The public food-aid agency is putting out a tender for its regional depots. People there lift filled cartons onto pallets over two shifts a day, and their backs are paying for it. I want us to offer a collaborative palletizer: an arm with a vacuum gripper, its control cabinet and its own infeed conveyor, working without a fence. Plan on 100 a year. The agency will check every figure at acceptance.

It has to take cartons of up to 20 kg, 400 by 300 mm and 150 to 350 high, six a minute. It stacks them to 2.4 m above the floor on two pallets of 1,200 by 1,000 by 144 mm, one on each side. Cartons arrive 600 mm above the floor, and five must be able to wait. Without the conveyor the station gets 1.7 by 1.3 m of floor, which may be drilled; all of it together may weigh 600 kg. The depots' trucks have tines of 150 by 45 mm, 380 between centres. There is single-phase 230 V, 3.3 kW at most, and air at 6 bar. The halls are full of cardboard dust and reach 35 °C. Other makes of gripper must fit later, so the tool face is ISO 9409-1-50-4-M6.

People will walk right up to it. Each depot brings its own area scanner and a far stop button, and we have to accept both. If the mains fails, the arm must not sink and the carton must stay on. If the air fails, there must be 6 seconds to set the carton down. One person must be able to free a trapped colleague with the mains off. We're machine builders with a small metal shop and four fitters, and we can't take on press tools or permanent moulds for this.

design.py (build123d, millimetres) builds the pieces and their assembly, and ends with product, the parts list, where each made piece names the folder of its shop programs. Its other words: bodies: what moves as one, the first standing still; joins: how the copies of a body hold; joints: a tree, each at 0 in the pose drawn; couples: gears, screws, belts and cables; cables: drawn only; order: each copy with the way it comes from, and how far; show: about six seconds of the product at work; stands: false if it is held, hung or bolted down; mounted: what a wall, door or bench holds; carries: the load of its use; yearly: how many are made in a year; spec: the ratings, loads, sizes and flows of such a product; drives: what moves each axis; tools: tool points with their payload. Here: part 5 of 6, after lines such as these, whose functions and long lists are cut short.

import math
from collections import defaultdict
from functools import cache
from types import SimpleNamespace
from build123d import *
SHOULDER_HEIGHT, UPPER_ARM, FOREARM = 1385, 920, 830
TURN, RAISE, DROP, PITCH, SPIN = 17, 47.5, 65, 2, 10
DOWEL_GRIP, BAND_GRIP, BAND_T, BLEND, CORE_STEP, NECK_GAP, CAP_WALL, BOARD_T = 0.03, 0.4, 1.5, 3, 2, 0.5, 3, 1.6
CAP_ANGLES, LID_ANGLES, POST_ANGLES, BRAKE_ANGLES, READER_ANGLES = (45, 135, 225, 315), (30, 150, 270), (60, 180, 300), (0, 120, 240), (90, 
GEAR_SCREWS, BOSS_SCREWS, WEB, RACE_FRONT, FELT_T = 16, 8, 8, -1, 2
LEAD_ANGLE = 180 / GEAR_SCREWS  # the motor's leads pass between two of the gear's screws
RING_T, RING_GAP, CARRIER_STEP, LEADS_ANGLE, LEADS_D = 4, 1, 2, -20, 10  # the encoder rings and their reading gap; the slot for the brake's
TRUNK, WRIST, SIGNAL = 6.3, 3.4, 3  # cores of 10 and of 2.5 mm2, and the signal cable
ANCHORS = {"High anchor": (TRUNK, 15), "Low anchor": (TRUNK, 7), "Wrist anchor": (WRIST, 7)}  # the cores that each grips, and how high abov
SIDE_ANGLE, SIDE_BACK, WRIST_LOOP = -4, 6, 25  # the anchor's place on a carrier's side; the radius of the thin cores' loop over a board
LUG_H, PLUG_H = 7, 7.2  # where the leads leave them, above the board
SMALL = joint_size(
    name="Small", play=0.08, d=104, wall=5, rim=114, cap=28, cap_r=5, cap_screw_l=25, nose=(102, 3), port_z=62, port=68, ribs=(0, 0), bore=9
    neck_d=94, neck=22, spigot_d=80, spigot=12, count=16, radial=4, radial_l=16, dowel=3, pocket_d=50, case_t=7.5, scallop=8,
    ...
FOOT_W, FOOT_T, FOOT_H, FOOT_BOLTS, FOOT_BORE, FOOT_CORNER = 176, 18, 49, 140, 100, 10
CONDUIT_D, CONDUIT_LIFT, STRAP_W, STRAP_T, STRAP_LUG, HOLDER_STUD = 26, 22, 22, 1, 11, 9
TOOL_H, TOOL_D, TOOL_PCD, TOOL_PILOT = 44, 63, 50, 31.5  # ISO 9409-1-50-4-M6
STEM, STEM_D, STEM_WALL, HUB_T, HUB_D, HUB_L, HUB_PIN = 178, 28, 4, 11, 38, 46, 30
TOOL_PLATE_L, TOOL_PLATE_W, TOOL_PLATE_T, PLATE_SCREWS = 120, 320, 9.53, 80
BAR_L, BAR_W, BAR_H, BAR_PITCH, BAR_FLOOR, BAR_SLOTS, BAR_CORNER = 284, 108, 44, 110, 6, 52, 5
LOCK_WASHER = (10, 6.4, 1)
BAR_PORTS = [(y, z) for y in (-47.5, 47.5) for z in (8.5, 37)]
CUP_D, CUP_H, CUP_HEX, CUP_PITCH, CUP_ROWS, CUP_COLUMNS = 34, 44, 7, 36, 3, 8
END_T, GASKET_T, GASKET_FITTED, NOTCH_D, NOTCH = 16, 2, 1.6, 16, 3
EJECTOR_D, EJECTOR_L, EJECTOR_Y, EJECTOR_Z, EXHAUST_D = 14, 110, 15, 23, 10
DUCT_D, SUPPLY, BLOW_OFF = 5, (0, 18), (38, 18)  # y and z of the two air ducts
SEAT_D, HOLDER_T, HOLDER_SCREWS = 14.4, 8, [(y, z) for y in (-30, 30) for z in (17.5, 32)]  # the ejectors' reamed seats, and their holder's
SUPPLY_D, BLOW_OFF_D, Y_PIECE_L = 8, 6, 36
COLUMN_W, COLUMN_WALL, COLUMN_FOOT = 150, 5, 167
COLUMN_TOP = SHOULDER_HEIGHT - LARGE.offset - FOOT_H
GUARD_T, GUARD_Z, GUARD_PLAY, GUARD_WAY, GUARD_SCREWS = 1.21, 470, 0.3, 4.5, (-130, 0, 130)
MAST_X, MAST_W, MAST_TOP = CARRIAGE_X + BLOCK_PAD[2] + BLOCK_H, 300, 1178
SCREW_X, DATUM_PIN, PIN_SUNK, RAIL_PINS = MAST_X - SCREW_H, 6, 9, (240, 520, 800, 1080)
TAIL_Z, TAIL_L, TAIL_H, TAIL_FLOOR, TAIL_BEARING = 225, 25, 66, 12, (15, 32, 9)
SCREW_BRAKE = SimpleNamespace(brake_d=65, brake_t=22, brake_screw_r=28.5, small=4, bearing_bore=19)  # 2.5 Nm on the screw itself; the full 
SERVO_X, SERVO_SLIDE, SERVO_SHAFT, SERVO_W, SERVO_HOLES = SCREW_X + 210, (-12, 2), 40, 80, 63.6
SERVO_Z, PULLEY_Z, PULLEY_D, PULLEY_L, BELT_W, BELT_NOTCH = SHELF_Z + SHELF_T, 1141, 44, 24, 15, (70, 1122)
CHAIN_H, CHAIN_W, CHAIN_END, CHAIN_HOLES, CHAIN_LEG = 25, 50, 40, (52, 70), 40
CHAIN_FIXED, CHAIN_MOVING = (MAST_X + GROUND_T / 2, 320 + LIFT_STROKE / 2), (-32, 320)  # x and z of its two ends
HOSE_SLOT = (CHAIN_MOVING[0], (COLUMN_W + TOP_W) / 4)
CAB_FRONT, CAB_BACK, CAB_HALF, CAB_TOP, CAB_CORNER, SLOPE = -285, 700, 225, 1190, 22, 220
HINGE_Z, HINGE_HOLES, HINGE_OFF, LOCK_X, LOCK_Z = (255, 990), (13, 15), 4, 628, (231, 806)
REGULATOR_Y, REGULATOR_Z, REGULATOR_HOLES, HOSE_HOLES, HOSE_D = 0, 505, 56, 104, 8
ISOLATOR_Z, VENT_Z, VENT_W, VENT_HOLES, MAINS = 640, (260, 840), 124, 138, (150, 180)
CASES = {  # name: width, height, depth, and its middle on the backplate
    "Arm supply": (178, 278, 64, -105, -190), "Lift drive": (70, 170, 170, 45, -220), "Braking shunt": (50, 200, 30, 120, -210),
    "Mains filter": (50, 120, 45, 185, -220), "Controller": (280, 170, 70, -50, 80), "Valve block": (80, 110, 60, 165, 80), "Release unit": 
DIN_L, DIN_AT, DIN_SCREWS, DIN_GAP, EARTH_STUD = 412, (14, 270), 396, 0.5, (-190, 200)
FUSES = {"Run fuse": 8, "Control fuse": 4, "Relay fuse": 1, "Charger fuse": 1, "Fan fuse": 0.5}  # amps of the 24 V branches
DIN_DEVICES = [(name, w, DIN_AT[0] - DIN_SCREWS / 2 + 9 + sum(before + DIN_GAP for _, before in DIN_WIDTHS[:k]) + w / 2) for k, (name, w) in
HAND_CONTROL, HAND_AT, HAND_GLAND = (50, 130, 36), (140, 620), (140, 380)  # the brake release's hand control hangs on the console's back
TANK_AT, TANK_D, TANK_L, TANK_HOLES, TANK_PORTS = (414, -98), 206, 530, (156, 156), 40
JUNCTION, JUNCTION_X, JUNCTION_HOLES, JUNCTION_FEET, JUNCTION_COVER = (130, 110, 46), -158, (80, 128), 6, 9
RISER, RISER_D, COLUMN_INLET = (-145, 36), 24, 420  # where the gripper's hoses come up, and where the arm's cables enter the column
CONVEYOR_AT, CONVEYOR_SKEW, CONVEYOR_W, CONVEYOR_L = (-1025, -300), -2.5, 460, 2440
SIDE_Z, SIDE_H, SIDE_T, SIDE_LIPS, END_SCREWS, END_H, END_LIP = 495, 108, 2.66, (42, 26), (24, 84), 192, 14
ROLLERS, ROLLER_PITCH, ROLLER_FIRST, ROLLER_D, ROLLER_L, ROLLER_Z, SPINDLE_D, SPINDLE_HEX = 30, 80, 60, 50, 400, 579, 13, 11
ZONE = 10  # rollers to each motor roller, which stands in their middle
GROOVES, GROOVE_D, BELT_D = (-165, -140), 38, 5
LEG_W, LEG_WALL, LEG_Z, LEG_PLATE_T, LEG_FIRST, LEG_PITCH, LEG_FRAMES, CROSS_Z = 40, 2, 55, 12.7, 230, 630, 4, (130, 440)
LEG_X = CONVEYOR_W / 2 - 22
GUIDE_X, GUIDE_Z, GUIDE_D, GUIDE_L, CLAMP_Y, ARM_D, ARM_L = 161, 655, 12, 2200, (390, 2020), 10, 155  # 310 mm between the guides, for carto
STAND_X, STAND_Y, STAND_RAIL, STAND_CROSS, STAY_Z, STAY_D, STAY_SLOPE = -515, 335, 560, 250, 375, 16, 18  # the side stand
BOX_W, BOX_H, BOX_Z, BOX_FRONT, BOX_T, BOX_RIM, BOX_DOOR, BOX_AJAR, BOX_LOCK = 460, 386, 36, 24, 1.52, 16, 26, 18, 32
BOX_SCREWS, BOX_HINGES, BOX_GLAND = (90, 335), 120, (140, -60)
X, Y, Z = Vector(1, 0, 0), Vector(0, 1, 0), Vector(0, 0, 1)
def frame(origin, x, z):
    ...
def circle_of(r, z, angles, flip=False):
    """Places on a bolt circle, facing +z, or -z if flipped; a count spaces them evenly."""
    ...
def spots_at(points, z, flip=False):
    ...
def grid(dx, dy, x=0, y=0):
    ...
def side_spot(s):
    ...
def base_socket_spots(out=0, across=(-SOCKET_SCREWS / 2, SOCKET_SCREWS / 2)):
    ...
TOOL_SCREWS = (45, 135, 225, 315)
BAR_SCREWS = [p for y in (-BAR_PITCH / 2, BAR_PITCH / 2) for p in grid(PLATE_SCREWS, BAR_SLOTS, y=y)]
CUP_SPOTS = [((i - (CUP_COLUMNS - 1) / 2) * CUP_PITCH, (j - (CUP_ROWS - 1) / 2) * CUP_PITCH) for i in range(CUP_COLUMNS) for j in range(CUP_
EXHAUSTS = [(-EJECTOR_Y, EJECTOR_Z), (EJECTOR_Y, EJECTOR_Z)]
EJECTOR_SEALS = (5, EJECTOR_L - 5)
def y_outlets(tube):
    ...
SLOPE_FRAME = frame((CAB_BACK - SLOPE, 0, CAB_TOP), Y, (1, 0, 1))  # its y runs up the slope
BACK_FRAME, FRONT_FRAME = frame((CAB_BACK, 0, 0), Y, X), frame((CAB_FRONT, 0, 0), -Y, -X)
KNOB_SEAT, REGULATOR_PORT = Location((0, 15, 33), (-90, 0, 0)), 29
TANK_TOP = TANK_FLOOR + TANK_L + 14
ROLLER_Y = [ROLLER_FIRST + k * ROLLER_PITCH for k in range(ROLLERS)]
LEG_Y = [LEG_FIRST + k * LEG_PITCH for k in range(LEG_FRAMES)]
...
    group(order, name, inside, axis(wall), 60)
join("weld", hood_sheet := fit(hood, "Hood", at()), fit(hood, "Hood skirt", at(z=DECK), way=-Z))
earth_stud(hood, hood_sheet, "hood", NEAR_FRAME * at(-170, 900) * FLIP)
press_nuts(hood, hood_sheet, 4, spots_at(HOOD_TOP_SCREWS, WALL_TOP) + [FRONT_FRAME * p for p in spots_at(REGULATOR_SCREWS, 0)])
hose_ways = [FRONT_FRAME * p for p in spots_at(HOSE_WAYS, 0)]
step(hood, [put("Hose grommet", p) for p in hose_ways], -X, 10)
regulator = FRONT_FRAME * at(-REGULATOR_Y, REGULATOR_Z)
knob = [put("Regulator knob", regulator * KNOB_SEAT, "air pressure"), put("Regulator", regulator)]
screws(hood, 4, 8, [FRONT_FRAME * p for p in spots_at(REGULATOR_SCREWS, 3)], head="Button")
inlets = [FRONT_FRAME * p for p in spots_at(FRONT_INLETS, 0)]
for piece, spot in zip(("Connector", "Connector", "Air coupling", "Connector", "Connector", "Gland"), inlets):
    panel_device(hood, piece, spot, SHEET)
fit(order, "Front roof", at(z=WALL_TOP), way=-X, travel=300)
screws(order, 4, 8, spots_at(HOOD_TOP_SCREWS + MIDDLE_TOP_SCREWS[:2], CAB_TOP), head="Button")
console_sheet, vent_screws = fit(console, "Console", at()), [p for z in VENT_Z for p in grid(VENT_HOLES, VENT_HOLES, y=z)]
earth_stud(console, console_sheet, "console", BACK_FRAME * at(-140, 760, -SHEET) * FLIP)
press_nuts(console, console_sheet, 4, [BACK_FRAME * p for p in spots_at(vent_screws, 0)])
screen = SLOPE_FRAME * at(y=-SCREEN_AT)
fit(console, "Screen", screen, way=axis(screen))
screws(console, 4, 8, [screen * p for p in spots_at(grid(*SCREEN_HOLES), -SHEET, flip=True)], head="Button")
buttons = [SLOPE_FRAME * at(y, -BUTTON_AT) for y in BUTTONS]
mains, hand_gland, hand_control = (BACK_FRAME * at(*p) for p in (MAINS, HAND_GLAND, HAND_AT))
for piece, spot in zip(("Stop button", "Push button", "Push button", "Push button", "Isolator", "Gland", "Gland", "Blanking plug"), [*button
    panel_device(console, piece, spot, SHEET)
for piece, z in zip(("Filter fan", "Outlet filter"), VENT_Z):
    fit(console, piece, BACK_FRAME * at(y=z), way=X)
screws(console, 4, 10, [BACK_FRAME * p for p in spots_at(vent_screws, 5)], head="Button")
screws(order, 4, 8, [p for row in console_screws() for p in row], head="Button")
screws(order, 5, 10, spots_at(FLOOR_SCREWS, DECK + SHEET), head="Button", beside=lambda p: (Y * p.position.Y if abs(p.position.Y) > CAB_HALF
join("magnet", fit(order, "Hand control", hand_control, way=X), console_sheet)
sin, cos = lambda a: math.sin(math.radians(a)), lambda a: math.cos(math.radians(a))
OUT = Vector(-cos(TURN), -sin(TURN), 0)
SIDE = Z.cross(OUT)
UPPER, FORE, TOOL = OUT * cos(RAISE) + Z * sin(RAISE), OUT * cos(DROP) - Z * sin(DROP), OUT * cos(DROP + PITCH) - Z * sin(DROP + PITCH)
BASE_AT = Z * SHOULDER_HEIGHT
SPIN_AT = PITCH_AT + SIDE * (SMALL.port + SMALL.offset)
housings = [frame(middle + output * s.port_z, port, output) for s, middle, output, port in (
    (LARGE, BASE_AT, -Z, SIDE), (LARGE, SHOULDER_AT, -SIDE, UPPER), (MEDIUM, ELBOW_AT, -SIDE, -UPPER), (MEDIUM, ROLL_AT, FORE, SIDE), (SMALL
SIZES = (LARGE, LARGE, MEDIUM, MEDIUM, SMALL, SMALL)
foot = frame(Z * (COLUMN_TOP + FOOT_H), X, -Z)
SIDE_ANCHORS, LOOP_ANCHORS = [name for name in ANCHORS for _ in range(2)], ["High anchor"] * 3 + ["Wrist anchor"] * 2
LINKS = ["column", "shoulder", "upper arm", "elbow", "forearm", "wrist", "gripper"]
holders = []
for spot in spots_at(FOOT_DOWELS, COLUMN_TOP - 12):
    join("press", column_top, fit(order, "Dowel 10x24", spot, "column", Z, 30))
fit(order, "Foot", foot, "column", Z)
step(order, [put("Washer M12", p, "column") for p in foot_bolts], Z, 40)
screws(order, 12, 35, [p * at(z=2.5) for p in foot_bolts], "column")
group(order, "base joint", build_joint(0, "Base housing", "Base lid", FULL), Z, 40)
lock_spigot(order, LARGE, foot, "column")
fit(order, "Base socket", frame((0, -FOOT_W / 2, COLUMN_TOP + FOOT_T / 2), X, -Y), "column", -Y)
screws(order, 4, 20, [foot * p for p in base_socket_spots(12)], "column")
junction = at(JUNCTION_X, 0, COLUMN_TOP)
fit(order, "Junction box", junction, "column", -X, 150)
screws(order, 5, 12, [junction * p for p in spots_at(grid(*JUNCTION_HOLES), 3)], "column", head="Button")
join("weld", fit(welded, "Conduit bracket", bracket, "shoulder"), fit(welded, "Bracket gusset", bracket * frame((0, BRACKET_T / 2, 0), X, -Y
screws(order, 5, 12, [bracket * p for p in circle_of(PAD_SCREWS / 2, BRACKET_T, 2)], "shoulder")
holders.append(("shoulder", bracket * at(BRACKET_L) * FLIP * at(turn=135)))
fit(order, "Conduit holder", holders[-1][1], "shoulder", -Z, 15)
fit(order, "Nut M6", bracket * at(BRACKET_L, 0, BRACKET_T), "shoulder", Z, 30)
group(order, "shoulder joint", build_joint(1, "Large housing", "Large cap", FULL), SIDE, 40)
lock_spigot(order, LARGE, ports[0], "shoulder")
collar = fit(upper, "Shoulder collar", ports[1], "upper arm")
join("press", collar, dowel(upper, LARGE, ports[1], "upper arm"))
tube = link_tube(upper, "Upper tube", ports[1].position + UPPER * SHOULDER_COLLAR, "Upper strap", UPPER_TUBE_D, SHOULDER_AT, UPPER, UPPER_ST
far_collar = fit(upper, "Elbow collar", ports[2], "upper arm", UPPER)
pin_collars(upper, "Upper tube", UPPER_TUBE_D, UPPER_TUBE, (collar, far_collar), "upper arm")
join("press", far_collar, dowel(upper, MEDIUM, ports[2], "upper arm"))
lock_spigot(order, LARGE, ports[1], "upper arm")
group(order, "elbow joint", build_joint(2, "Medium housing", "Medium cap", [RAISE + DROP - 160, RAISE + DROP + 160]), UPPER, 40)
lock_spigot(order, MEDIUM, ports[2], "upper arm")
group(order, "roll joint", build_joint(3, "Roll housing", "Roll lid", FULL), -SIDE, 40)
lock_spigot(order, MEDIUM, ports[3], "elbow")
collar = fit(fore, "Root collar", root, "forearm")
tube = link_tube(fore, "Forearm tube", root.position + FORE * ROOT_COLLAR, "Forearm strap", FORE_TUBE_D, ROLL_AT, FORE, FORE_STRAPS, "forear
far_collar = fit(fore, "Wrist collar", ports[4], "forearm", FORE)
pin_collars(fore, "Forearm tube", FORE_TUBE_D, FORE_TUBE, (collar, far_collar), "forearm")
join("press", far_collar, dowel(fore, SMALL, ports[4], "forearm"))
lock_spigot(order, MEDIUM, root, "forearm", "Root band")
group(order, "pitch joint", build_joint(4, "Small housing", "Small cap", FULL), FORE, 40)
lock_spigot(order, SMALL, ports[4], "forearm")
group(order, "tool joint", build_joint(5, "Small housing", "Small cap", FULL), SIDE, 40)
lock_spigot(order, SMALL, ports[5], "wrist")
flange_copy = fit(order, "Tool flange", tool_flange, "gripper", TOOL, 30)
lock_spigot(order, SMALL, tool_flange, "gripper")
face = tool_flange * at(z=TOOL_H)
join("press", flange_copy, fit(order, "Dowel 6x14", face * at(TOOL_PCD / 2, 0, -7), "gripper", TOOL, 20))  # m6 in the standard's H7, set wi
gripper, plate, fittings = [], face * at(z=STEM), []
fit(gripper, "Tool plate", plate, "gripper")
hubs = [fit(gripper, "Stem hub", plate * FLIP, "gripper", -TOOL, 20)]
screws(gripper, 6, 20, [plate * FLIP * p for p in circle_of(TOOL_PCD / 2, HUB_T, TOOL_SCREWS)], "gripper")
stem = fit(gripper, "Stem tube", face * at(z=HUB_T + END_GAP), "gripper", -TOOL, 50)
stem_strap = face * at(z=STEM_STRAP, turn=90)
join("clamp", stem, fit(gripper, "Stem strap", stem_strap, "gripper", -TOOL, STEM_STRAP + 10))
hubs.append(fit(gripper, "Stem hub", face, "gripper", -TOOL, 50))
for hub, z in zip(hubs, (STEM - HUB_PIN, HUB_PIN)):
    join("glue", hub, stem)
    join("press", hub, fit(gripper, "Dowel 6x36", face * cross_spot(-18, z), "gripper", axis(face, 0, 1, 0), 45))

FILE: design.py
for k, y in enumerate((-BAR_PITCH / 2, BAR_PITCH / 2)):
    bar, steps = plate * at(0, y, TOOL_PLATE_T), []
    lengthwise = axis(bar, 1, 0, 0)
    fit(steps, "Vacuum bar", bar, "gripper")
    for x, slot in grid(PLATE_SCREWS, BAR_SLOTS):
        fit(steps, "Slot nut", bar * at(x, slot, 3), "gripper", lengthwise * math.copysign(1, x), BAR_L / 2)
    # The ejectors' holder is screwed to the port cap on the bench, and goes into the bar with it
    closed, end, pump = bar * frame((-BAR_L / 2, 0, 0), -Y, -X), bar * frame((BAR_L / 2, 0, 0), Y, X), []
    fit(pump, "Ejector holder", bar, "gripper")
    for side, p in zip(("near", "far"), EXHAUSTS):
        nozzle, ejector = bar * frame((BAR_L / 2 - EJECTOR_L, *p), Y, X), []
        fit(ejector, "Ejector", nozzle, "gripper")
        step(ejector, [put("Ejector seal", nozzle * at(z=z), "gripper") for z in EJECTOR_SEALS], in_place="wound")
        group(pump, f"{side} ejector {k + 1}", ejector, lengthwise, EJECTOR_L + 5)
    for inside, piece, place in ((steps, "End cap", closed), (pump, "Port cap", end)):
        fit(inside, "End gasket", place * at(z=(GASKET_FITTED - GASKET_T) / 2), "gripper", axis(place), 10)
        fit(inside, piece, place * at(z=GASKET_FITTED), "gripper", axis(place), 20)
    holder_screws = [end * p for p in spots_at(HOLDER_SCREWS, -HOLDER_T, flip=True)]
    step(pump, [put("Washer M4", p, "gripper") for p in holder_screws], -lengthwise, EJECTOR_L + 10)
    screws(pump, 4, 20, [p * at(z=0.8) for p in holder_screws], "gripper")
    group(steps, f"pump {k + 1}", pump, lengthwise, EJECTOR_L + 20)
    screws(steps, 4, 25, [place * p for place in (closed, end) for p in spots_at(BAR_PORTS, GASKET_FITTED + END_T - NOTCH)], "gripper")
    for piece, duct in (("Supply fitting", SUPPLY), ("Blow-off fitting", BLOW_OFF)):
        fittings.append(end * frame((duct[0], 0, GASKET_FITTED + END_T / 2), X, -Y))
        fit(steps, piece, fittings[-1], "gripper", -TOOL, 15)
    for spot in spots_at(CUP_SPOTS, BAR_H):
        step(steps, [put("Cup stem", bar * spot, "gripper"), put("Cup", bar * spot * at(z=CUP_HEX), "gripper")], TOOL, 10)
    group(gripper, f"bar {k + 1}", steps, TOOL, 20)
step(gripper, [put("Washer M6", plate * p, "gripper") for p in spots_at(BAR_SCREWS, 0, flip=True)], -TOOL, 10)
step(gripper, [put("Lock washer M6", plate * p, "gripper") for p in spots_at(BAR_SCREWS, -1.6, flip=True)], -TOOL, 10)
screws(gripper, 6, 20, [plate * p for p in spots_at(BAR_SCREWS, -1.6 - LOCK_WASHER[2], flip=True)], "gripper")
group(order, "gripper", gripper, TOOL, 30)
screws(order, 6, 20, [face * p for p in circle_of(TOOL_PCD / 2, HUB_T, TOOL_SCREWS)], "gripper", beside=lambda p: axis(p, 300, 0, 0))
holders.append(("gripper", stem_strap * frame((STEM_D / 2 + STRAP_LUG, 0, 0), Y, X) * at(turn=15)))
fit(order, "Conduit holder", holders[-1][1], "gripper", axis(holders[-1][1]), 15)

# The conveyor's stand is welded; feet, box, rails and rollers follow
conveyor, stand, legs, feet = at(*CONVEYOR_AT, turn=CONVEYOR_SKEW), [], {}, []
SIDEWAYS, FLOW = axis(conveyor, 1, 0, 0), axis(conveyor, 0, 1, 0)
long_tubes = []


def weld_leg(x, y, piece="Leg"):
    legs[x, y] = fit(stand, piece, conveyor * at(x, y, LEG_Z + LEG_PLATE_T), way=Z, travel=480)
    for z, way in ((LEG_Z, -Z), (SIDE_Z - LEG_PLATE_T, Z)):
        join("weld", legs[x, y], fit(stand, "Leg plate", conveyor * at(x, y, z), way=way, travel=20))


def weld_tube(piece, start, way, slide, *ends):
    join("weld", tube := fit(stand, piece, conveyor * frame(start, Z, way), way=slide, travel=50), *ends)
    return tube


for y in LEG_Y:
    for x in (-LEG_X, LEG_X):
        weld_leg(x, y, "Box leg" if y == LEG_FIRST else "Leg")
    for z in CROSS_Z:
        weld_tube("Cross tube", (LEG_W / 2 - LEG_X, y, z), X, FLOW, legs[-LEG_X, y], legs[LEG_X, y])
    for x in (-LEG_X, LEG_X) if y > LEG_FIRST else ():
        long_tubes.append(weld_tube("Long tube", (x, y - LEG_PITCH + LEG_W / 2, STAND_CROSS), Y, Z, legs[x, y - LEG_PITCH], legs[x, y]))
upper_long = weld_tube("Long tube", (-LEG_X, LEG_FIRST + LEG_W / 2, STAY_Z), Y, Z, *(legs[-LEG_X, y] for y in LEG_Y[:2]))
weld_leg(STAND_X, STAND_Y)
post = legs[STAND_X, STAND_Y]
weld_tube("Stand tube", (STAND_X + LEG_W / 2, STAND_Y, STAND_CROSS), X, Z, post, long_tubes[0])
weld_tube("Stand rail", (STAND_X, STAND_Y + LEG_W / 2, SIDE_Z - 24), Y, FLOW, post)
stay = conveyor * Location((STAND_X + LEG_W / 2 + STAND_REACH, STAND_Y, STAY_Z), (0, STAY_SLOPE - 90, 0))
join("weld", fit(stand, "Stay", stay, way=Z), post, upper_long)
for x, y in legs:
    foot_steps = []
    feet.append(fit(foot_steps, "Levelling foot", conveyor * at(x, y)))
    fit(foot_steps, "Nut M10", conveyor * at(x, y, LEG_Z - 8.4), way=Z, travel=45)
    group(stand, f"foot {len(feet)}", foot_steps, -Z, 40)

box, back = [], conveyor * frame((0, BOX_BACK, BOX_MIDDLE), X, -Y)
box_front = back * at(z=BOX_BACK - BOX_FRONT)
join("weld", fit(box, "Box body", back), fit(box, "Box frame", box_front * at(z=-BOX_T), way=-FLOW))
fit(box, "Roller card", back * at(z=BOX_T), way=-FLOW, travel=200)
screws(box, 4, 8, [back * p for p in spots_at(grid(*CARD_HOLES)[::3], 0, flip=True)], head="Button")
box_gland = back * at(*BOX_GLAND) * FLIP
panel_device(box, "Gland", box_gland, BOX_T)
group(stand, "box", box, -FLOW, 40)
box_bolts = [back * at(x, z - BOX_MIDDLE, BOX_T) for x, z in BOX_FIXINGS]
screws(stand, 4, 50, box_bolts)
for piece, depth in (("Washer M4", 0), ("Nut M4", 0.8)):
    step(stand, [put(piece, p * at(z=-BOX_T - LEG_W - depth) * FLIP) for p in box_bolts], FLOW, 15)
box_pin = conveyor * at(-BOX_W / 2 - HINGE_OFF, BOX_FRONT - 1, BOX_MIDDLE, -90)
ajar = box_pin * at(turn=-BOX_AJAR) * box_pin.inverse()
box_door = ajar * box_front * at(z=2 + BOX_DOOR - BOX_T)


def bolt_leaves(steps, leaf, way, body, *moves):
    spots = [leaf * frame((way * HINGE_HOLES[0], HINGE_OFF - 2.5, z), X, -Y) for z in BOX_HINGE_SCREWS]
    screws(steps, 4, 8, spots, body, head="Button")
    step(steps, [put("Nut M4", p * at(z=-2.5 - BOX_T) * FLIP, body) for p in spots], path=[list(move) for move in moves])


door = []
fit(door, "Box door", box_door, "box door")
for z in (-BOX_HINGES, BOX_HINGES):
    step(door, [put("Hinge fixed", box_pin * at(z=z)), put("Hinge moving", ajar * box_pin * at(z=z), "box door")], -SIDEWAYS, 20)
bolt_leaves(door, ajar * box_pin, 1, "box door", axis(box_door, 40, 0, 0), axis(box_door, 0, 0, -80))
hinge("box door", "frame", "box door", box_pin * FLIP, range=[-BOX_AJAR, 171 - BOX_AJAR], holds_by="hand")
cam_lock(door, "box lock", box_door * at(BOX_W / 2 - BOX_RIM - BOX_LOCK, 0, BOX_T, -90), BOX_T, "Box cam", "box door")
group(stand, "box door", door, -FLOW, 80)
bolt_leaves(stand, box_pin, -1, "frame", SIDEWAYS * 380, FLOW * -50, SIDEWAYS * 150)


def side_rail(piece, way):
    place, inside = conveyor * frame((way * CONVEYOR_W / 2 - SIDE_T * (way > 0), 0, SIDE_Z), Y, X), []
    press_nuts(inside, fit(inside, piece, place), 6, [place * p for p in rail_nuts(way > 0)], SIDE_T)
    group(stand, piece.lower(), inside, SIDEWAYS * way, 60)
    screws(stand, 10, 16, [conveyor * at(way * LEG_X, y, SIDE_Z + SIDE_T) for y in LEG_Y])


side_rail("Left rail", -1)
# The round belts are stretched by a tenth; they pass the drive on from each motor roller to both ends of its zone
rollers, MOTOR_ROLLERS = [], range(ZONE // 2 - 1, ROLLERS, ZONE)
for k, y in enumerate(ROLLER_Y):
    place, name = conveyor * frame((0, y, ROLLER_Z), Z, X), f"roller {k + 1}"
    spindle = put("Motor spindle" if k in MOTOR_ROLLERS else "Spindle", place)
    rollers.append(put("Motor roller" if k in MOTOR_ROLLERS else "Roller", place, name))
    step(stand, [spindle, rollers[k]], SIDEWAYS, 20)
    hinge(name, "frame", name, place)
    if k % ZONE:
        belt, (led, leader) = fit(stand, "Round belt", place * at(z=GROOVES[k % 2]), in_place="wound"), (k - 1, k) if k % ZONE <= MOTOR_ROLLERS[0] else (k, k - 1)
        couples.append({"follows": f"roller {led + 1}", "drive": f"roller {leader + 1}", "between": [rollers[led], rollers[leader]], "belt": belt})
    if k in MOTOR_ROLLERS:
        drives.append({"joint": name, "by": [spindle, rollers[k]], "rated": 2.5, "peak": 6, "speed": 700})
side_rail("Right rail", 1)
end_plate = conveyor * frame((0, 0, SIDE_Z), X, -Y)
fit(stand, "End plate", end_plate, way=-FLOW)
screws(stand, 6, 12, [end_plate * at(way * END_X, z, SIDE_T) for way in (-1, 1) for z in END_SCREWS], head="Button")
photocell = conveyor * at(CLAMP_X, PHOTOCELL_Y, SIDE_Z + SIDE_H)
fit(stand, "Photocell", photocell, way=Z, travel=15)
for way in (-1, 1):
    clamps = [fit(stand, "Guide clamp", conveyor * at(way * CLAMP_X, y, SIDE_Z + SIDE_H), way=Z, travel=15) for y in CLAMP_Y]
    guide = []
    rod = fit(guide, "Guide rod", conveyor * frame((way * GUIDE_X, CONVEYOR_L - GUIDE_L - 20, GUIDE_Z), X, Y))
    for clamp, y in zip(clamps, CLAMP_Y):
        arm = fit(guide, "Guide arm", conveyor * frame((way * (GUIDE_X + GUIDE_D / 2), y, GUIDE_Z), Y, X * way), way=SIDEWAYS * way, travel=20)
        join("weld", arm, rod)
        join("clamp", arm, clamp)
    group(stand, "left guide" if way < 0 else "right guide", guide, SIDEWAYS * -way, ARM_L - 15)
group(order, "conveyor", stand, -X, 300)

# ---------------------------------------------------------------- cables and hoses
#
# Rail      Source                          Feeds
# 230 V     mains 16 A, through isolator,   the control supply; and, through two poles of contactors 1 and 2 in series, the arm supply and the lift drive
#           breaker and filter
# Earth     the mains cable's third core    terminal block, backplate, and a stud of their own on door, panels, hood, console and mast
# 48 V      arm supply, 62 A, with shunt    the bridges of J1 to J4: fuse 63 A, two cores of 10 mm2 up the column and from board to board, on 85 A screw terminals.
#                                           The controller shares the 62 A among the joints; the largest motor draws 44 A of it at its rating
# Wrist     48 V, fuse 20 A on J4's board   the bridges of J5 and J6, 18 A together: two cores of 2.5 mm2, on 50 A screw terminals
# Release   48 V, fuse 2 A, through the     every joint's brake, gate drivers and logic, 1.5 A, by the signal cable with the CAN pair. No board can feed it from
#           third pole of both contactors   the bus, so with it open the brakes fall and no bridge can switch, whatever the motors give back
# Rescue    the release unit's battery,     the release rail behind the contactors, and the lift drive's brake supply. The unit tells the chosen axis to lift its brake
#           while the hand control is held  and short its motor; the bus stays dead, and one person moves that axis by hand against the motor's drag
# 24 V      control supply, 15 A, by        fuse 4 A: controller, with its screen, buttons, valves and switches (1 mm2); fuse 1 A: safety relay and contactor coils;
#           2.5 mm2 to five fuses           fuse 1 A: the release unit's charger; fuse 0.5 A: fan (0.5 mm2); fuse 8 A: the run rail
# 24 V run  fuse 8 A, and both brakes of the lift (1 mm2 and more)
#           pole of both contactors
#
# Load                    Driver or input                     Cable
# J1 to J4 motors         large drive board, 45 A, 70 A peak  motor leads through the can's wall, on 85 A screw terminals. The largest takes 44 A at 1,020 Nm, 66 A at its peak
# J5, J6 motors           small drive board, 9 A, 18 A peak   the same, on 50 A screw terminals
# joint brakes            the board's brake switch, 0.2 A     brake lead; with the power off the springs hold
# joint encoders          the board's serial port, 5 V        encoder lead
# lift servo and brake    lift drive, 5 A, 15 A peak          servo cable and encoder cable
# screw brake             the lift drive's brake output       brake lead
# stop button             safety relay, two channels          stop cable. The relay tells the controller at once, which halts all axes; half a second later it
#                                                             drops both contactors and the lift drive's safe torque off
# hand control            release unit                        coiled lead through the console's back; it reaches all round the arm
# area scanner, far stop  the relay's other two inputs        the hood's first two connectors; the site's layout decides where they stand
# motor rollers           roller card                         conveyor cable; its run and carton signals go on from the terminal block to the controller
# vacuum switch           controller input                    switch lead through the energy chain; no carton is moved until it closes
# tank's pressure switch  controller input                    two leads; when it opens, the carton is set down on the air in the tank
# fan                     its fuse                            two leads
# valves, screen          controller                          one lead each; the supply valve is open with the power off
# service socket          the base joint's signal plug        a spur of the CAN pair through the foot

cables = []


def cable(d, finish, *stops):
    """Stops are (body, point, direction); where a direction is left out, the cable flows on between its neighbours."""
    points = [Vector(s[1]) for s in stops]
    flow = lambda k: (points[min(k + 1, len(points) - 1)] - points[k]).normalized() if not k else (points[k] - points[k - 1]).normalized() + ((points[k + 1] - points[k]).normalized() if k + 1 < len(points) else Vector())
    cables.append({"d": d, "finish": finish, "through": [[s[0], list(points[k]), list((Vector(s[2]) if len(s) > 2 else flow(k)).normalized())] for k, s in enumerate(stops)]})


def way_in(body, place, *stops):
    """Stops given in a piece's own frame, as a point or a point and a direction."""
    return [(body, point(place, *s[0]), axis(place, *s[1])) if len(s) == 2 else (body, point(place, *s)) for s in stops]


def backwards(stops):
    return [(*s[:2], *(-Vector(w) for w in s[2:])) for s in stops[::-1]]


def polar(r, angle, z=0):
    return Vector(r * cos(angle), r * sin(angle), z)


def board_end(s, pole, plug, fused=False):
    """Where a core ends on a board, in its housing. pole is 1 or -1, or 0 for the signal cable, whose loose cores turn down into their plugs"""
    u, v = s.plugs["wrist"] if fused else (s.plugs["bus"][0], pole * s.plugs["bus"][1]) if pole else s.plugs[plug]
    return Vector(u, -v, s.board - BOARD_T - (LUG_H if pole else PLUG_H + 4))


def port_way(k, d, pole):
    """From a board through the anchor on the carrier's side to the port."""
    s, bend = SIZES[k], 3 * d + 0.5
    end, gap = board_end(s, pole, "port"), max(s.can_d, s.carrier_d) / 2 + d
    tied = point(side_spot(s), 0, -pole * (d + SIGNAL) / 2, ANCHORS[SIDE_ANCHORS[k]][1])
    return way_in(LINKS[k + (k < 2)], housings[k], (end, X), ((gap - bend, end.Y, end.Z), X), ((gap, end.Y, end.Z + bend), Z), (tied, Z),
                  ((tied.X, tied.Y, -s.port_z - bend), Z), ((tied.X + bend, tied.Y, -s.port_z), X))


def shaft_way(k, d, pole, fused=False, spur=False):
    """From a board through the anchor on its last post, round a free loop that shares the joint's twist, and out through the hollow shaft."""
    s, post, (core, high) = SIZES[k], POST_ANGLES[-1], ANCHORS[LOOP_ANCHORS[k]]
    board, bend, lane = s.board - BOARD_T - (spur - 0.5) * SIGNAL * (not pole and not k), 3 * d + 0.5, -pole * (core + SIGNAL) / 2
    r, over = (s.post_r, board - high) if core == TRUNK else (WRIST_LOOP, board - high - 4)
    end, turn, entry = board_end(s, pole, "shaft", fused) - Z * d / 2, 3.5 * core + 2, post + 15
    start = polar(s.post_r - turn, post, board - LUG_H - core) + polar(turn + lane, post + 90)
    past_hole = [(polar(s.board_hole / 2 + 2 * d + 2 - lane, 90, start.Z), X)] if end.X < 0 else []
    bore = polar(-pole * (d / 2 + 0.1), entry + 90, over) + polar(0.21 * s.tube_d * (not pole), entry + 180 * spur)
    return way_in(LINKS[k + (k < 2)], housings[k], (end, ((past_hole[0][0] if past_hole else start) - end).normalized()), *past_hole, (start, polar(1, post)),
                  (polar(s.post_r + lane, post, board - high), polar(1, post - 90)), (polar((s.post_r + r) / 2 + lane, post - 55, over), polar(1, post - 145 - 25 * (r < s.post_r))),
                  (polar(r + lane, post - 120, over), polar(1, post - 210)), (bore - polar(bend, entry), polar(1, entry)), (bore + Z * bend, Z), ((bore.X, bore.Y, s.output + WEB + 2), Z))


def joint_leads(k):
    """Three phases, the brake's pair and the encoders' cable, each up the gap beside the carrier to its terminal or plug."""
    s, h = SIZES[k], housings[k]
    case, board, outside = LINKS[k + (k < 2)], s.board - BOARD_T, s.carrier_d / 2
    for plug, cores, d, finish, angle, r, z in (("motor", 3, s.phase_d, "orange rubber", LEAD_ANGLE, s.stator_d / 2 - 3, s.lead),
                                                ("brake", 2, 1.2, "red rubber", LEADS_ANGLE, s.brake_d / 2, s.brake_back + 2.5),
                                                ("encoder", 1, 1.5, "blue rubber", LEADS_ANGLE, s.carrier_bore / 2 - 4, s.brake_back - 3)):
        bend, (u, v), out = 3 * d + 0.2, s.plugs[plug], Vector(cos(angle), sin(angle))
        gap, level = (s.can_d / 2 + 2.5 * d, board - LUG_H) if cores == 3 else (outside + 2.5, board - PLUG_H - bend)
        for n in range(cores):
            y, dz = (0.58 * d * sin(120 * n), 0.58 * d * cos(120 * n)) if cores == 3 else (d * (n - (cores - 1) / 2), 0)
            start, corner = Z.cross(out) * y + Z * (z + dz), Z.cross(out) * 2 * y + out * (outside + 1.5 * max(d, 1.7)) + Z * level
            end = Vector(u + (1 - n) * s.bridge_pitch, -v, level) if cores == 3 else Vector(u + 1.7 * y, -v, level)
            over = (end - corner).normalized()
            last = [((corner + end + over * bend) / 2 - Z * n * d / 2, over), (end, over)] if cores == 3 else [(end - over * bend, over), (end + Z * bend, Z)]
            cable(d, finish, *way_in(case, h, (start + out * r, out), (start + out * (gap - bend), out), (start + out * gap - Z * bend, -Z), (corner + Z * bend, -Z), (corner + over * bend, over), *last))


def terminal(name, side=-1, along=0):
    """A terminal on the top (1) or bottom (-1) of a unit on the backplate; the cable leaves it toward the door."""
    if name in CASES:
        w, h, depth, u, v = CASES[name]
        return point(backplate, u + along, v + side * (h / 2 - 15), depth)
    return point(backplate, [u for n, _, u in DIN_DEVICES if n == name.rstrip("12 ")][name.endswith("2")] + along, DIN_AT[1] + 33 * side, 52)


def wire(d, finish, start, end, *between, arriving=Y, leaving=-Y):
    """A lead inside the cabinet; by default it runs in a loop in front of the backplate."""
    reach = max(min(start.Y, end.Y, 120) - 8 * d, TANK_AT[1] + TANK_D / 2 + 12)
    cable(d, finish, ("frame", start, leaving), *(("frame", p) for p in between or [((start.X + end.X) / 2, reach, (start.Z + end.Z) / 2)]), ("frame", end, arriving))


def through_chain(across_at):
    """Down from the fixed end, round the loop and up through the moving end, so far from the ends' lugs."""
    (x0, z0), (x1, z1), y = CHAIN_FIXED, CHAIN_MOVING, MAST_W / 2 + across_at
    r, turn = (x0 - x1) / 2, z1 - CHAIN_LEG
    return [("frame", (x0, y, z0 + CHAIN_END), -Z), ("frame", (x0, y, z0), -Z), ("frame", (x0, y, z0 - CHAIN_LEG), -Z), ("column", (x0, y, turn), -Z),
            ("column", (x1 + r, y, turn - r), -X), ("column", (x1, y, turn), Z), ("column", (x1, y, z1), Z), ("column", (x1, y, z1 + CHAIN_END + 15), Z)]


def into_chain(across_at, *between):
    """From the backplate, past the mast's tube and over into the chain's fixed end."""
    (x, z), y = CHAIN_FIXED, MAST_W / 2 + across_at
    return [*(("frame", p) for p in between), ("frame", (x + 45, y, z + 2 * CHAIN_END + 40), -X), ("frame", (x, y, z + 2 * CHAIN_END - 5), -Z), *through_chain(across_at)]


RUBBER = "black rubber"
cable(CHAIN_H, "black plastic", *through_chain(CHAIN_W / 2)[1:-1])
wire(TRUNK, "red rubber", terminal("Arm supply", 1, -60), terminal("Bus fuse", 1))
for pole, d, fine, finish, source, across_at, between in ((1, TRUNK, WRIST, "red rubber", terminal("Bus fuse"), 12, [(520, 80, 750), (300, 100, 745), (235, 140, 780)]),
                                                          (-1, TRUNK, WRIST, RUBBER, terminal("Arm supply", 1, -70), 18.5, [(275, 108, 530), (272, 112, 700), (235, 148, 775)]),
                                                          (0, SIGNAL, SIGNAL, "green rubber", terminal("Terminal block", -1, -15), 23.5, [(262, 128, 780)])):
    x, z = pole * (d / 2 + 0.05), COLUMN_INLET + 4.6 * (not pole)
    cable(d, finish, ("frame", source, -Y), *into_chain(across_at, *between), ("column", (x - 20, MAST_W / 2 + across_at - 12, z - 3)), ("column", (x, COLUMN_W / 2 + 40, z), -Y), ("column", (x, COLUMN_W / 2 - 20, z), -Y),
          ("column", (x, 0, z + 80), Z), ("column", (x, 0, COLUMN_TOP - 60), Z), *backwards(shaft_way(0, d, pole)))
    for start, end in ((port_way(0, d, pole), shaft_way(1, d, pole)), (port_way(1, d, pole), port_way(2, d, pole)), (shaft_way(2, d, pole), port_way(3, d, pole))):
        cable(d, finish, *start, *backwards(end))
    for start, end in ((shaft_way(3, fine, pole, fused=pole > 0), port_way(4, fine, pole)), (shaft_way(4, fine, pole), port_way(5, fine, pole))):
        cable(fine, finish, *start, *backwards(end))
cable(SIGNAL, "green rubber", *way_in("column", foot * base_socket_spots(across=(0,))[0], ((0, 0, 0), -Z), ((0, 0, 25 - FOOT_W / 2), -Z)), *backwards(shaft_way(0, SIGNAL, 0, spur=True)))
for joint in range(6):
    joint_leads(joint)

cable(11, RUBBER, ("frame", (560, 900, 6), -Y), ("frame", (720, 560, 40)), ("frame", (780, 400, 110)), ("frame", (790, 230, 172), -Y), ("frame", point(mains, z=35), -X), ("frame", point(mains, z=-40), -X), ("frame", (590, 70, 400), Z), ("frame", point(BACK_FRAME, 0, ISOLATOR_Z, -50), X))
wire(8, RUBBER, point(BACK_FRAME, 5, ISOLATOR_Z + 5, -50), terminal("Breaker"), (480, 30, 720), leaving=-X)
EARTH = "#7fb82a rubber"
wire(4, EARTH, terminal("Terminal block"), point(backplate, *EARTH_STUD, 20), (280, 118, 756))
for name, between in (("far panel", [(185, 168, 930), (235, 135, 790)]), ("door panel", [(170, -172, 865), (295, -115, 840), (298, 60, 790), (268, 122, 750)]),
                      ("console", [(560, -110, 740), (310, 60, 735), (268, 122, 738)]), ("mast", [(250, -135, 660), (295, -95, 720), (295, 70, 728), (268, 122, 732)])):
    cable(3, EARTH, earth_studs[name], *(("frame", p) for p in between), ("frame", point(backplate, *EARTH_STUD, 20), Y))
for name, to, between in (("door", "door panel", [("door", (480, -165, 850)), ("door", (300, -190, 760)), ("frame", (190, -170, 760)), ("frame", (160, -175, 830))]), ("hood", "near middle panel", [("frame", (-90, -170, 950))]),
                          ("near middle panel", "door panel", [("frame", (70, -172, 930))]), ("far middle panel", "far panel", [("frame", (70, 172, 985))])):
    cable(3, EARTH, earth_studs[name], *between, *backwards([earth_studs[to]]))
wire(4, EARTH, point(BACK_FRAME, -5, ISOLATOR_Z + 5, -50), terminal("Terminal block", -1, 12), (470, 10, 700), leaving=-X)
for d, finish, start, end in ((6, RUBBER, ("Breaker", 1), ("Mains filter", 1)), (6, RUBBER, ("Mains filter", -1), ("Contactor", 1)), (4, RUBBER, ("Contactor", -1), ("Contactor 2", 1)),
                              (6, RUBBER, ("Contactor 2", -1), ("Arm supply", -1)), (6, RUBBER, ("Contactor 2", -1, 12), ("Lift drive", 1, 8)), (4, RUBBER, ("Mains filter", -1, 15), ("Control supply", 1)),
                              (6, "red rubber", ("Arm supply", 1, 50), ("Braking shunt", 1)), *((4, "blue rubber", ("Control supply", 1, 20), (name, 1)) for name in FUSES),
                              (3, "blue rubber", ("Control fuse", -1), ("Controller", 1, 110)), (3, "blue rubber", ("Relay fuse", -1), ("Safety relay", 1)), (3, "blue rubber", ("Charger fuse", -1), ("Release unit", 1, -30)),
                              *((3, RUBBER, ("Terminal block", -1, 4), end) for end in (("Controller", 1, -80), ("Safety relay", -1, 7), ("Release unit", 1, -55))),
                              (3, "yellow rubber", ("Safety relay", -1), ("Contactor", -1, -14)), (3, "yellow rubber", ("Safety relay", 1, -6), ("Contactor 2", -1, -14)),
                              (4, "green rubber", ("Controller", -1, 100), ("Lift drive", 1, -20)), (4, "green rubber", ("Controller", -1, -110), ("Arm supply", 1, -45)), (3, "blue rubber", ("Controller", 1, 125), ("Valve block", 1)),
                              (4, RUBBER, ("Control supply", 1, -20), ("Terminal block", 1, 12)), (4, "green rubber", ("Controller", 1, -110), ("Terminal block", -1, 20)),
                              (3, "yellow rubber", ("Safety relay", -1, 14), ("Controller", 1, 80)), (3, "yellow rubber", ("Safety relay", -1, -14), ("Lift drive", 1, 20)),
                              # The release rail, and the 24 V run rail
                              (3, "red rubber", ("Arm supply", 1, 70), ("Release fuse", -1)), (3, "red rubber", ("Release fuse", 1), ("Contactor", 1, 8)),
                              (3, "red rubber", ("Contactor", -1, 8), ("Contactor 2", 1, 8)), (3, "red rubber", ("Contactor 2", -1, 7), ("Terminal block", -1, -8)),
                              (3, "blue rubber", ("Run fuse", -1), ("Contactor", 1, 17)), (3, "blue rubber", ("Contactor", -1, 17), ("Contactor 2", 1, 17)),
                              (3, "blue rubber", ("Contactor 2", -1, 19), ("Terminal block", 1, 20)), (3, "blue rubber", ("Contactor 2", -1, 19), ("Lift drive", 1, 28)),
                              # The rescue feeds, and the release unit's field bus
                              (3, "red rubber", ("Release unit", 1, -45), ("Terminal block", -1, -8)), (3, "blue rubber", ("Release unit", -1, -50), ("Lift drive", 1, 28)),
                              (4, "green rubber", ("Release unit", 1, -38), ("Terminal block", -1, 20)), (4, "green rubber", ("Release unit", -1, -40), ("Lift drive", 1, -20))):
    wire(d, finish, terminal(*start), terminal(*end))
slope_in = -axis(SLOPE_FRAME)
wire(4, "yellow rubber", point(buttons[0], z=-45), terminal("Safety relay", 1, 6), (560, -60, 890), leaving=slope_in)
for k, spot in enumerate(buttons[1:]):
    wire(3, "blue rubber", point(spot, z=-45), terminal("Controller", 1, 20 * k), (540, 40, 800), leaving=slope_in)
wire(5, "green rubber", point(screen, z=-36), terminal("Controller", 1, -60), (440, 20, 880), leaving=slope_in)
for finish, u, end in (("red rubber", 0, terminal("Fan fuse")), ("blue rubber", 4, terminal("Control supply", -1, 20))):
    wire(2, finish, point(BACK_FRAME, 58, VENT_Z[0] + 58 - u, -55), end, (590 + u, 40, 560), leaving=-X)
cable(5, RUBBER, *way_in("frame", hand_control, ((0, -HAND_CONTROL[1] / 2, HAND_CONTROL[2] / 2), -Y)), ("frame", (CAB_BACK + 85, HAND_GLAND[0], HAND_GLAND[1] + 40), -Z),
      *way_in("frame", hand_gland, ((0, 0, 35), -Z), ((0, 0, -20), -Z)), ("frame", (CAB_BACK - 50, 90, 420)), ("frame", terminal("Release unit", -1, 40), Y))
# The servo's leads come down behind the mast; the brake's lies along the mast's foot, under the chain's loop
for d, u, z in ((8, -15, SERVO_Z - 60), (5, 15, SERVO_Z - 155)):
    wire(d, "orange rubber", terminal("Lift drive", 1, u), Vector(SERVO_X + SERVO_W / 2, 0, z), (535 + u, -5, 450), (535 + u, 15, 700), (450 + u, 0, z - 70), arriving=-X)
wire(3, "blue rubber", terminal("Lift drive", -1, 28), Vector(SCREW_X, SCREW_BRAKE.brake_d / 2, TAIL_Z - 15), (535, 5, 215), (520, 60, 160), (400, 120, 135), (320, 170, 130), (170, 170, 130), (SCREW_X, 120, 135), (SCREW_X, 65, 170), arriving=-Y)
for k, (spot, end) in enumerate(zip(inlets[:2] + inlets[3:5], (("Safety relay", 1, 12), ("Safety relay", 1, 18), ("Controller", -1, -20), ("Controller", -1, 0)))):
    wire(5, RUBBER, point(spot, z=-14), terminal(*end), (-252, -135, 420 + 15 * k), (-100, -180, 470 + 15 * k), (40, -180, 480 + 15 * k), (215, -175, 490 + 15 * k), (292, -110, 515 + 12 * k), (305, 0, 540 + 10 * k), (370, 60, 560 + 10 * k), leaving=X)

# Air: the shop's hose plugs into the coupling; regulator, tank and valve block follow. Without mains the supply valve stays open. Without shop air the tank's switch
# opens at 5.5 bar. The four ejectors, 280 L/min at 6 bar, then take 8 seconds to draw its 15 L down to 3.5 bar; the lift needs 6 for 600 mm
AIR = "blue rubber"

cable(HOSE_D, AIR, ("frame", point(inlets[2], z=-14), X), ("frame", (-240, -20, 310), Z), ("frame", (-243, -45, 440), Z), *way_in("frame", hose_ways[1], ((0, 0, -6), Z), ((0, 0, 6), Z)), ("frame", point(regulator, REGULATOR_PORT, -10, 33), Y))
cable(HOSE_D, AIR, ("frame", point(regulator, -REGULATOR_PORT, -10, 33), Y), *way_in("frame", hose_ways[0], ((0, 0, 6), -Z), ((0, 0, -6), -Z)), ("frame", (-254, 30, 570)), ("frame", (-254, -135, 740)), ("frame", (-150, -180, 760)),
      ("frame", (60, -180, 750)), ("frame", (260, -170, 770)), ("frame", point(tank, -TANK_PORTS, 0, TANK_TOP), -Z))
wire(HOSE_D, AIR, point(tank, TANK_PORTS, 0, TANK_TOP), terminal("Valve block", -1, -20), (510, -70, 740), (570, 10, 640), leaving=Z)
for finish, u in (("red rubber", -3), ("blue rubber", 3)):
    wire(2, finish, point(tank, u, 0, TANK_TOP), terminal("Controller", -1, 40 + u), (420 + u, -40, 730), (430 + u, 50, 640), leaving=Z)
# The supply hose, the blow-off hose and the vacuum switch's lead go through the chain, and up inside the guard to the junction box
for d, finish, source, across_at, dx in ((SUPPLY_D, AIR, terminal("Valve block", 1, 25), 39, -8), (BLOW_OFF_D, AIR, terminal("Valve block", 1, -22), 31.5, 0), (3, "blue rubber", terminal("Controller", 1, -130), 26.7, 6)):
    x, y = HOSE_SLOT[0] + dx, HOSE_SLOT[1]
    cable(d, finish, ("frame", source, -Y), *into_chain(across_at, *[(520, 60 + dx, 690), (300, 95 + dx, 720)] * (d > 3), (240, 135, 772)), ("column", (x, y + 45, GUARD_Z - 48), -Y), ("column", (x, y, GUARD_Z - 8), Z),
          ("column", (x, y, COLUMN_TOP - 330), Z), ("column", (-105, y - 6, COLUMN_TOP - 190)), ("column", (RISER[0] + dx, RISER[1], COLUMN_TOP - 50), Z), ("column", (RISER[0] + dx, RISER[1], COLUMN_TOP + JUNCTION_FEET), Z))


def beside_arm(body, out, side, z):
    return body, OUT * out + SIDE * side + Z * z


def held(k, way=1):
    body, place = holders[k]
    return body, point(place, z=CONDUIT_LIFT), axis(place, way, 0, 0)


CONDUIT_END = held(5)[1] + held(5)[2] * 12
cable(CONDUIT_D, RUBBER, ("column", point(junction, 30, JUNCTION[1] / 2, 28), Y), ("column", (-40, 135, COLUMN_TOP + 30), X), beside_arm("column", -183, -95, 1221), beside_arm("column", -315, -85, 1210),
      beside_arm("shoulder", -455, -75, 1250), beside_arm("shoulder", -500, -70, 1340), beside_arm("shoulder", -445, -65, 1440), held(0), beside_arm("shoulder", -235, 115, 1520), beside_arm("upper arm", -60, 205, 1565),
      held(1), ("upper arm", (held(1)[1] + held(2)[1]) / 2 - UPPER.cross(SIDE) * 15, UPPER), held(2), beside_arm("upper arm", 520, 225, 2150), beside_arm("upper arm", 600, 150, 2232), beside_arm("elbow", 675, 90, 2250), beside_arm("elbow", 750, 45, 2200), beside_arm("forearm", 768, 40, 2050),
      held(3), held(4), beside_arm("forearm", 1079, 45, 1295), beside_arm("wrist", 1078, 70, 1160), beside_arm("gripper", 1020, 110, 1085), beside_arm("gripper", 937, 133, 1061),
      beside_arm("gripper", 858, 192, 1121), beside_arm("gripper", 892, 245, 1164), held(5), ("gripper", CONDUIT_END, held(5)[2]))
# Beyond the conduit's end a Y-piece splits each hose for the two bars; the vacuum switch reads them through the blow-off hose, behind its shut valve
branches = [face * frame((-45, 54, 62), Z, -X), face * frame((-45, 36, 66), Z, -X)]
ties = [face * frame((-188, 72, 57), Y, (-1, 0, 0.4)), face * frame((-238, 70, 146), Y, (0.6, 0, 1))]
LOOPS = [[(-170, 60, 168), (20, 50, 130), (110, -20, 105)], [(-125, 0, 45), (-165, -20, 100), (-90, -45, 150), (60, -60, 120), (125, -35, 125)],
         [(-60, 75, 160), (110, 60, 110)], [(-120, 45, 100), (-80, 80, 140), (-10, 90, 150), (80, 95, 100), (130, 95, 110)]]
for name, tube_d, branch in zip(("Supply", "Blow-off"), (SUPPLY_D, BLOW_OFF_D), branches):
    cable(tube_d, "clear", ("gripper", CONDUIT_END + (branch.position - CONDUIT_END) * 0.15), *way_in("gripper", branch, ((0, 0, 0), Z), ((0, 0, Y_PIECE_L / 2), Z)))
    fit(order, f"{name} Y-piece", branch, "gripper", axis(branch), 150)
for k, (spot, loop) in enumerate(zip(fittings, LOOPS)):
    tube_d, side = (SUPPLY_D, BLOW_OFF_D)[k % 2], k // 2
    outlet = way_in("gripper", branches[k % 2], *(((*y_outlets(tube_d)[side], z), Z) for z in (Y_PIECE_L / 2, Y_PIECE_L)))
    tied = [stop for tie in ties for stop in way_in("gripper", tie, (((side - 0.5) * SUPPLY_D, 0, 0), Z))] if tube_d == SUPPLY_D else []
    cable(tube_d, "clear", *outlet, *tied, *way_in("gripper", face, *loop), ("gripper", point(spot, z=tube_d + 10), TOOL))
step(order, [put("Hose tie", tie, "gripper") for tie in ties], in_place="tied")

# The conveyor's cable comes over the far edge of the deck
cable(8, RUBBER, ("frame", point(inlets[5], z=-14), -X), ("frame", point(inlets[5], z=30), -X), ("frame", (-442, 130, 409)), ("frame", (-534, 250, 245)),
      ("frame", (-631, 380, 165)), ("frame", (-750, 430, 140)), ("frame", point(conveyor, 150, 480, 180)), ("frame", point(box_gland, z=40), -FLOW), ("frame", point(box_gland, z=-20), -FLOW),
      ("frame", point(back, 110, -30, 70)), ("frame", point(back, 40, 0, 24 + BOX_T), FLOW))
wire(8, RUBBER, point(inlets[5], z=-14), terminal("Terminal block", 1), (-252, 85, 570), (-254, -135, 770), (-100, -180, 800), (40, -180, 820), (230, -170, 830), (305, -70, 850), leaving=X)
leads = [[("frame", point(photocell, 0, 6.5, 30), FLOW), ("frame", point(conveyor, 260, 290, 560))]]
for k in MOTOR_ROLLERS:
    leads.append(way_in("frame", conveyor, ((CONVEYOR_W / 2 + 2, ROLLER_Y[k], ROLLER_Z), X), ((CONVEYOR_W / 2 + 12, ROLLER_Y[k], ROLLER_Z - 10), -Z), ((CONVEYOR_W / 2 + 4 + k / 4, ROLLER_Y[k] - 30, SIDE_Z + k / 4), -Y),
                        *[((CONVEYOR_W / 2 + 4 + k / 4, 420, SIDE_Z + k / 4), -Y)] * (k > ZONE)))
for k, lead in enumerate(leads):
    spread = box_gland * at(turn=90 * k) * at(5.3)
    cable(2.4, RUBBER, *lead, ("frame", point(conveyor, 236 + 3 * k, 310, 400)), ("frame", point(spread, z=50), -FLOW), ("frame", point(spread, z=-20), -FLOW),
          ("frame", point(back, 100, -10, 60)), ("frame", point(back, 40 - 8 * k, 20, 24 + BOX_T), FLOW))

# ---------------------------------------------------------------- at work: one carton from the conveyor to the top of a pallet

LIPS = TOOL_PLATE_T + BAR_H + CUP_HEX + CUP_H
TOOL_L, TOOL_SIDE = SMALL.offset + TOOL_H + STEM + LIPS, (SPIN_AT - BASE_AT).dot(SIDE)


def cups_at(x, y, z, lift=0, spin=0, roll=0, seconds=1.0):
    """The move that brings the cups, level, to this point."""
    out, up = math.sqrt(x * x + y * y - TOOL_SIDE ** 2), z + TOOL_L - SHOULDER_HEIGHT - lift
    bend = math.degrees(math.acos((out ** 2 + up ** 2 - UPPER_ARM ** 2 - FOREARM ** 2) / (2 * UPPER_ARM * FOREARM)))
    rise = math.degrees(math.atan2(up, out) + math.atan2(FOREARM * sin(bend), UPPER_ARM + FOREARM * cos(bend)))
    turn = math.degrees(math.atan2(-y, -x) - math.atan2(TOOL_SIDE, out))
    angles = {"lift": lift, "J1": turn - TURN, "J2": RAISE - rise, "J3": RAISE + DROP - bend, "J4": roll, "J5": 90 - PITCH - bend + rise, "J6": spin}
    return {"move": {name: round(value, 1) for name, value in angles.items()}, "seconds": seconds}


PICK, PLACE = tuple(point(conveyor, 0, 200))[:2], (150, -1150)
show = [{"move": {**cups_at(*PICK, 1000, spin=60)["move"], **{f"roller {k + 1}": 720 for k in MOTOR_ROLLERS}}, "seconds": 1}, cups_at(*PICK, 880, spin=60, seconds=0.5), cups_at(*PICK, 1400, 150, 60, 15, 0.8),
        cups_at(*PLACE, 1900, 600, -30, seconds=1.6), cups_at(*PLACE, 1700, 600, -30, seconds=0.6), cups_at(*PLACE, 1950, 600, -30, seconds=0.5),
        {"move": dict.fromkeys(("lift", "J1", "J2", "J3", "J4", "J5", "J6"), 0), "seconds": 1.6}]

if __name__ == "__main__":
    assembly = Compound(children=[
        *[place * shape("Deck") for place in places["Deck"]],  # Deck
        *[place * shape("Near skirt") for place in places["Near skirt"]],  # Near skirt
        *[place * shape("Far skirt") for place in places["Far skirt"]],  # Far skirt
        *[place * shape("Outrigger end") for place in places["Outrigger end"]],  # Outrigger end
        *[place * shape("Front skirt") for place in places["Front skirt"]],  # Front skirt
        *[place * shape("Outrigger side") for place in places["Outrigger side"]],  # Outrigger side
        *[place * shape("Base rib") for place in places["Base rib"]],  # Base rib
        *[place * shape("Stringer") for place in places["Stringer"]],  # Stringer
        *[place * shape("Outrigger tab") for place in places["Outrigger tab"]],  # Outrigger tab
        *[place * shape("Anchor tab") for place in places["Anchor tab"]],  # Anchor tab
        *[place * shape("Tab gusset") for place in places["Tab gusset"]],  # Tab gusset
        *[place * shape("Mast foot") for place in places["Mast foot"]],  # Mast foot
        *[place * shape("Mast") for place in places["Mast"]],  # Mast
        *[place * shape("Mast tube") for place in places["Mast tube"]],  # Mast tube
        *[place * shape("Shelf") for place in places["Shelf"]],  # Shelf
        *[place * shape("Weld stud") for place in places["Weld stud"]],  # Weld stud
        *[place * shape("Dowel 6x14") for place in places["Dowel 6x14"]],  # Dowel 6x14
        *[place * shape("Cap screw M10x25") for place in places["Cap screw M10x25"]],  # Cap screw M10x25
        *[place * shape("Buffer") for place in places["Buffer"]],  # Buffer
        *[place * shape("Rail block") for place in places["Rail block"]],  # Rail block
        *[place * shape("Rail") for place in places["Rail"]],  # Rail
        *[place * shape("Cap screw M8x25") for place in places["Cap screw M8x25"]],  # Cap screw M8x25
        *[place * shape("Ball screw") for place in places["Ball screw"]],  # Ball screw
        *[place * shape("Ball nut") for place in places["Ball nut"]],  # Ball nut
        *[place * shape("Nut bracket") for place in places["Nut bracket"]],  # Nut bracket
        *[place * shape("Cap screw M6x25") for place in places["Cap screw M6x25"]],  # Cap screw M6x25
        *[place * shape("Support bearing") for place in places["Support bearing"]],  # Support bearing
        *[place * shape("Tail bearing inner") for place in places["Tail bearing inner"]],  # Tail bearing inner
        *[place * shape("Support housing") for place in places["Support housing"]],  # Support housing
        *[place * shape("Tail bearing outer") for place in places["Tail bearing outer"]],  # Tail bearing outer
        *[place * shape("Tail block") for place in places["Tail block"]],  # Tail block
        *[place * shape("Brake key") for place in places["Brake key"]],  # Brake key
        *[place * shape("Screw brake") for place in places["Screw brake"]],  # Screw brake
        *[place * shape("Screw brake disc") for place in places["Screw brake disc"]],  # Screw brake disc
        *[place * shape("Cap screw M4x25") for place in places["Cap screw M4x25"]],  # Cap screw M4x25
        *[place * shape("Screw key") for place in places["Screw key"]],  # Screw key
        *[place * shape("Screw pulley") for place in places["Screw pulley"]],  # Screw pulley
        *[place * shape("Set screw M6x8") for place in places["Set screw M6x8"]],  # Set screw M6x8
        *[place * shape("Cap screw M8x55") for place in places["Cap screw M8x55"]],  # Cap screw M8x55
        *[place * shape("Servo plate") for place in places["Servo plate"]],  # Servo plate
        *[place * shape("Servo") for place in places["Servo"]],  # Servo
        *[place * shape("Servo shaft") for place in places["Servo shaft"]],  # Servo shaft
        *[place * shape("Cap screw M6x16") for place in places["Cap screw M6x16"]],  # Cap screw M6x16
        *[place * shape("Servo key") for place in places["Servo key"]],  # Servo key
        *[place * shape("Servo pulley") for place in places["Servo pulley"]],  # Servo pulley
        *[place * shape("Lift belt") for place in places["Lift belt"]],  # Lift belt
        *[place * shape("Washer M6") for place in places["Washer M6"]],  # Washer M6
        *[place * shape("Cap screw M6x20") for place in places["Cap screw M6x20"]],  # Cap screw M6x20
        *[place * shape("Column") for place in places["Column"]],  # Column
        *[place * shape("Carriage") for place in places["Carriage"]],  # Carriage
        *[place * shape("Chain arm") for place in places["Chain arm"]],  # Chain arm
        *[place * shape("Guard frame") for place in places["Guard frame"]],  # Guard frame
        *[place * shape("Column flange") for place in places["Column flange"]],  # Column flange
        *[place * shape("Block pad") for place in places["Block pad"]],  # Block pad
        *[place * shape("Cap screw M8x50") for place in places["Cap screw M8x50"]],  # Cap screw M8x50
        *[place * shape("Cap screw M10x35") for place in places["Cap screw M10x35"]],  # Cap screw M10x35
        *[place * shape("Shim") for place in places["Shim"]],  # Shim
        *[place * shape("Column top") for place in places["Column top"]],  # Column top
        *[place * shape("Cap screw M10x30") for place in places["Cap screw M10x30"]],  # Cap screw M10x30
        *[place * shape("Gland") for place in places["Gland"]],  # Gland
        *[place * shape("Column guard") for place in places["Column guard"]],  # Column guard
        *[place * shape("Button screw M4x8") for place in places["Button screw M4x8"]],  # Button screw M4x8
        *[place * shape("Chain end") for place in places["Chain end"]],  # Chain end
        *[place * shape("Button screw M5x12") for place in places["Button screw M5x12"]],  # Button screw M5x12
        *[place * shape("Pillar") for place in places["Pillar"]],  # Pillar
        *[place * shape("Cap screw M8x70") for place in places["Cap screw M8x70"]],  # Cap screw M8x70
        *[place * shape("Air tank") for place in places["Air tank"]],  # Air tank
        *[place * shape("Far panel") for place in places["Far panel"]],  # Far panel
        *[place * shape("Press nut M4") for place in places["Press nut M4"]],  # Press nut M4
        *[place * shape("Backplate post") for place in places["Backplate post"]],  # Backplate post
        *[place * shape("Button screw M6x12") for place in places["Button screw M6x12"]],  # Button screw M6x12
        *[place * shape("Backplate") for place in places["Backplate"]],  # Backplate
        *[place * shape("Press nut M5") for place in places["Press nut M5"]],  # Press nut M5
        *[place * shape("Arm supply") for place in places["Arm supply"]],  # Arm supply
        *[place * shape("Lift drive") for place in places["Lift drive"]],  # Lift drive
        *[place * shape("Braking shunt") for place in places["Braking shunt"]],  # Braking shunt
        *[place * shape("Mains filter") for place in places["Mains filter"]],  # Mains filter
        *[place * shape("Controller") for place in places["Controller"]],  # Controller
        *[place * shape("Valve block") for place in places["Valve block"]],  # Valve block
        *[place * shape("Release unit") for place in places["Release unit"]],  # Release unit
        *[place * shape("Earth stud") for place in places["Earth stud"]],  # Earth stud
        *[place * shape("Top-hat rail") for place in places["Top-hat rail"]],  # Top-hat rail
        *[place * shape("Button screw M5x8") for place in places["Button screw M5x8"]],  # Button screw M5x8
        *[place * shape("Terminal block") for place in places["Terminal block"]],  # Terminal block
        *[place * shape("Breaker") for place in places["Breaker"]],  # Breaker
        *[place * shape("Contactor") for place in places["Contactor"]],  # Contactor
        *[place * shape("Safety relay") for place in places["Safety relay"]],  # Safety relay
        *[place * shape("Control supply") for place in places["Control supply"]],  # Control supply
        *[place * shape("Run fuse") for place in places["Run fuse"]],  # Run fuse
        *[place * shape("Control fuse") for place in places["Control fuse"]],  # Control fuse
        *[place * shape("Relay fuse") for place in places["Relay fuse"]],  # Relay fuse
        *[place * shape("Charger fuse") for place in places["Charger fuse"]],  # Charger fuse
        *[place * shape("Fan fuse") for place in places["Fan fuse"]],  # Fan fuse
        *[place * shape("Release fuse") for place in places["Release fuse"]],  # Release fuse
        *[place * shape("Bus fuse") for place in places["Bus fuse"]],  # Bus fuse
        *[place * shape("Door panel") for place in places["Door panel"]],  # Door panel
        *[place * shape("Door stop") for place in places["Door stop"]],  # Door stop
        *[place * shape("Door") for place in places["Door"]],  # Door
        *[place * shape("Door rib") for place in places["Door rib"]],  # Door rib
        *[place * shape("Hinge fixed") for place in places["Hinge fixed"]],  # Hinge fixed
        *[place * shape("Hinge moving") for place in places["Hinge moving"]],  # Hinge moving
        *[place * shape("Lock insert") for place in places["Lock insert"]],  # Lock insert
        *[place * shape("Lock barrel") for place in places["Lock barrel"]],  # Lock barrel
        *[place * shape("Panel nut") for place in places["Panel nut"]],  # Panel nut
        *[place * shape("Door cam") for place in places["Door cam"]],  # Door cam
        *[place * shape("Washer M5") for place in places["Washer M5"]],  # Washer M5
        *[place * shape("Cap screw M5x8") for place in places["Cap screw M5x8"]],  # Cap screw M5x8
        *[place * shape("Middle panel") for place in places["Middle panel"]],  # Middle panel
        *[place * shape("Hood") for place in places["Hood"]],  # Hood
        *[place * shape("Hood skirt") for place in places["Hood skirt"]],  # Hood skirt
        *[place * shape("Hose grommet") for place in places["Hose grommet"]],  # Hose grommet
        *[place * shape("Regulator knob") for place in places["Regulator knob"]],  # Regulator knob
        *[place * shape("Regulator") for place in places["Regulator"]],  # Regulator
        *[place * shape("Connector") for place in places["Connector"]],  # Connector
        *[place * shape("Air coupling") for place in places["Air coupling"]],  # Air coupling
        *[place * shape("Front roof") for place in places["Front roof"]],  # Front roof
        *[place * shape("Console") for place in places["Console"]],  # Console
        *[place * shape("Screen") for place in places["Screen"]],  # Screen
        *[place * shape("Stop button") for place in places["Stop button"]],  # Stop button
        *[place * shape("Push button") for place in places["Push button"]],  # Push button
        *[place * shape("Isolator") for place in places["Isolator"]],  # Isolator
        *[place * shape("Blanking plug") for place in places["Blanking plug"]],  # Blanking plug
        *[place * shape("Filter fan") for place in places["Filter fan"]],  # Filter fan
        *[place * shape("Outlet filter") for place in places["Outlet filter"]],  # Outlet filter
        *[place * shape("Button screw M4x10") for place in places["Button screw M4x10"]],  # Button screw M4x10
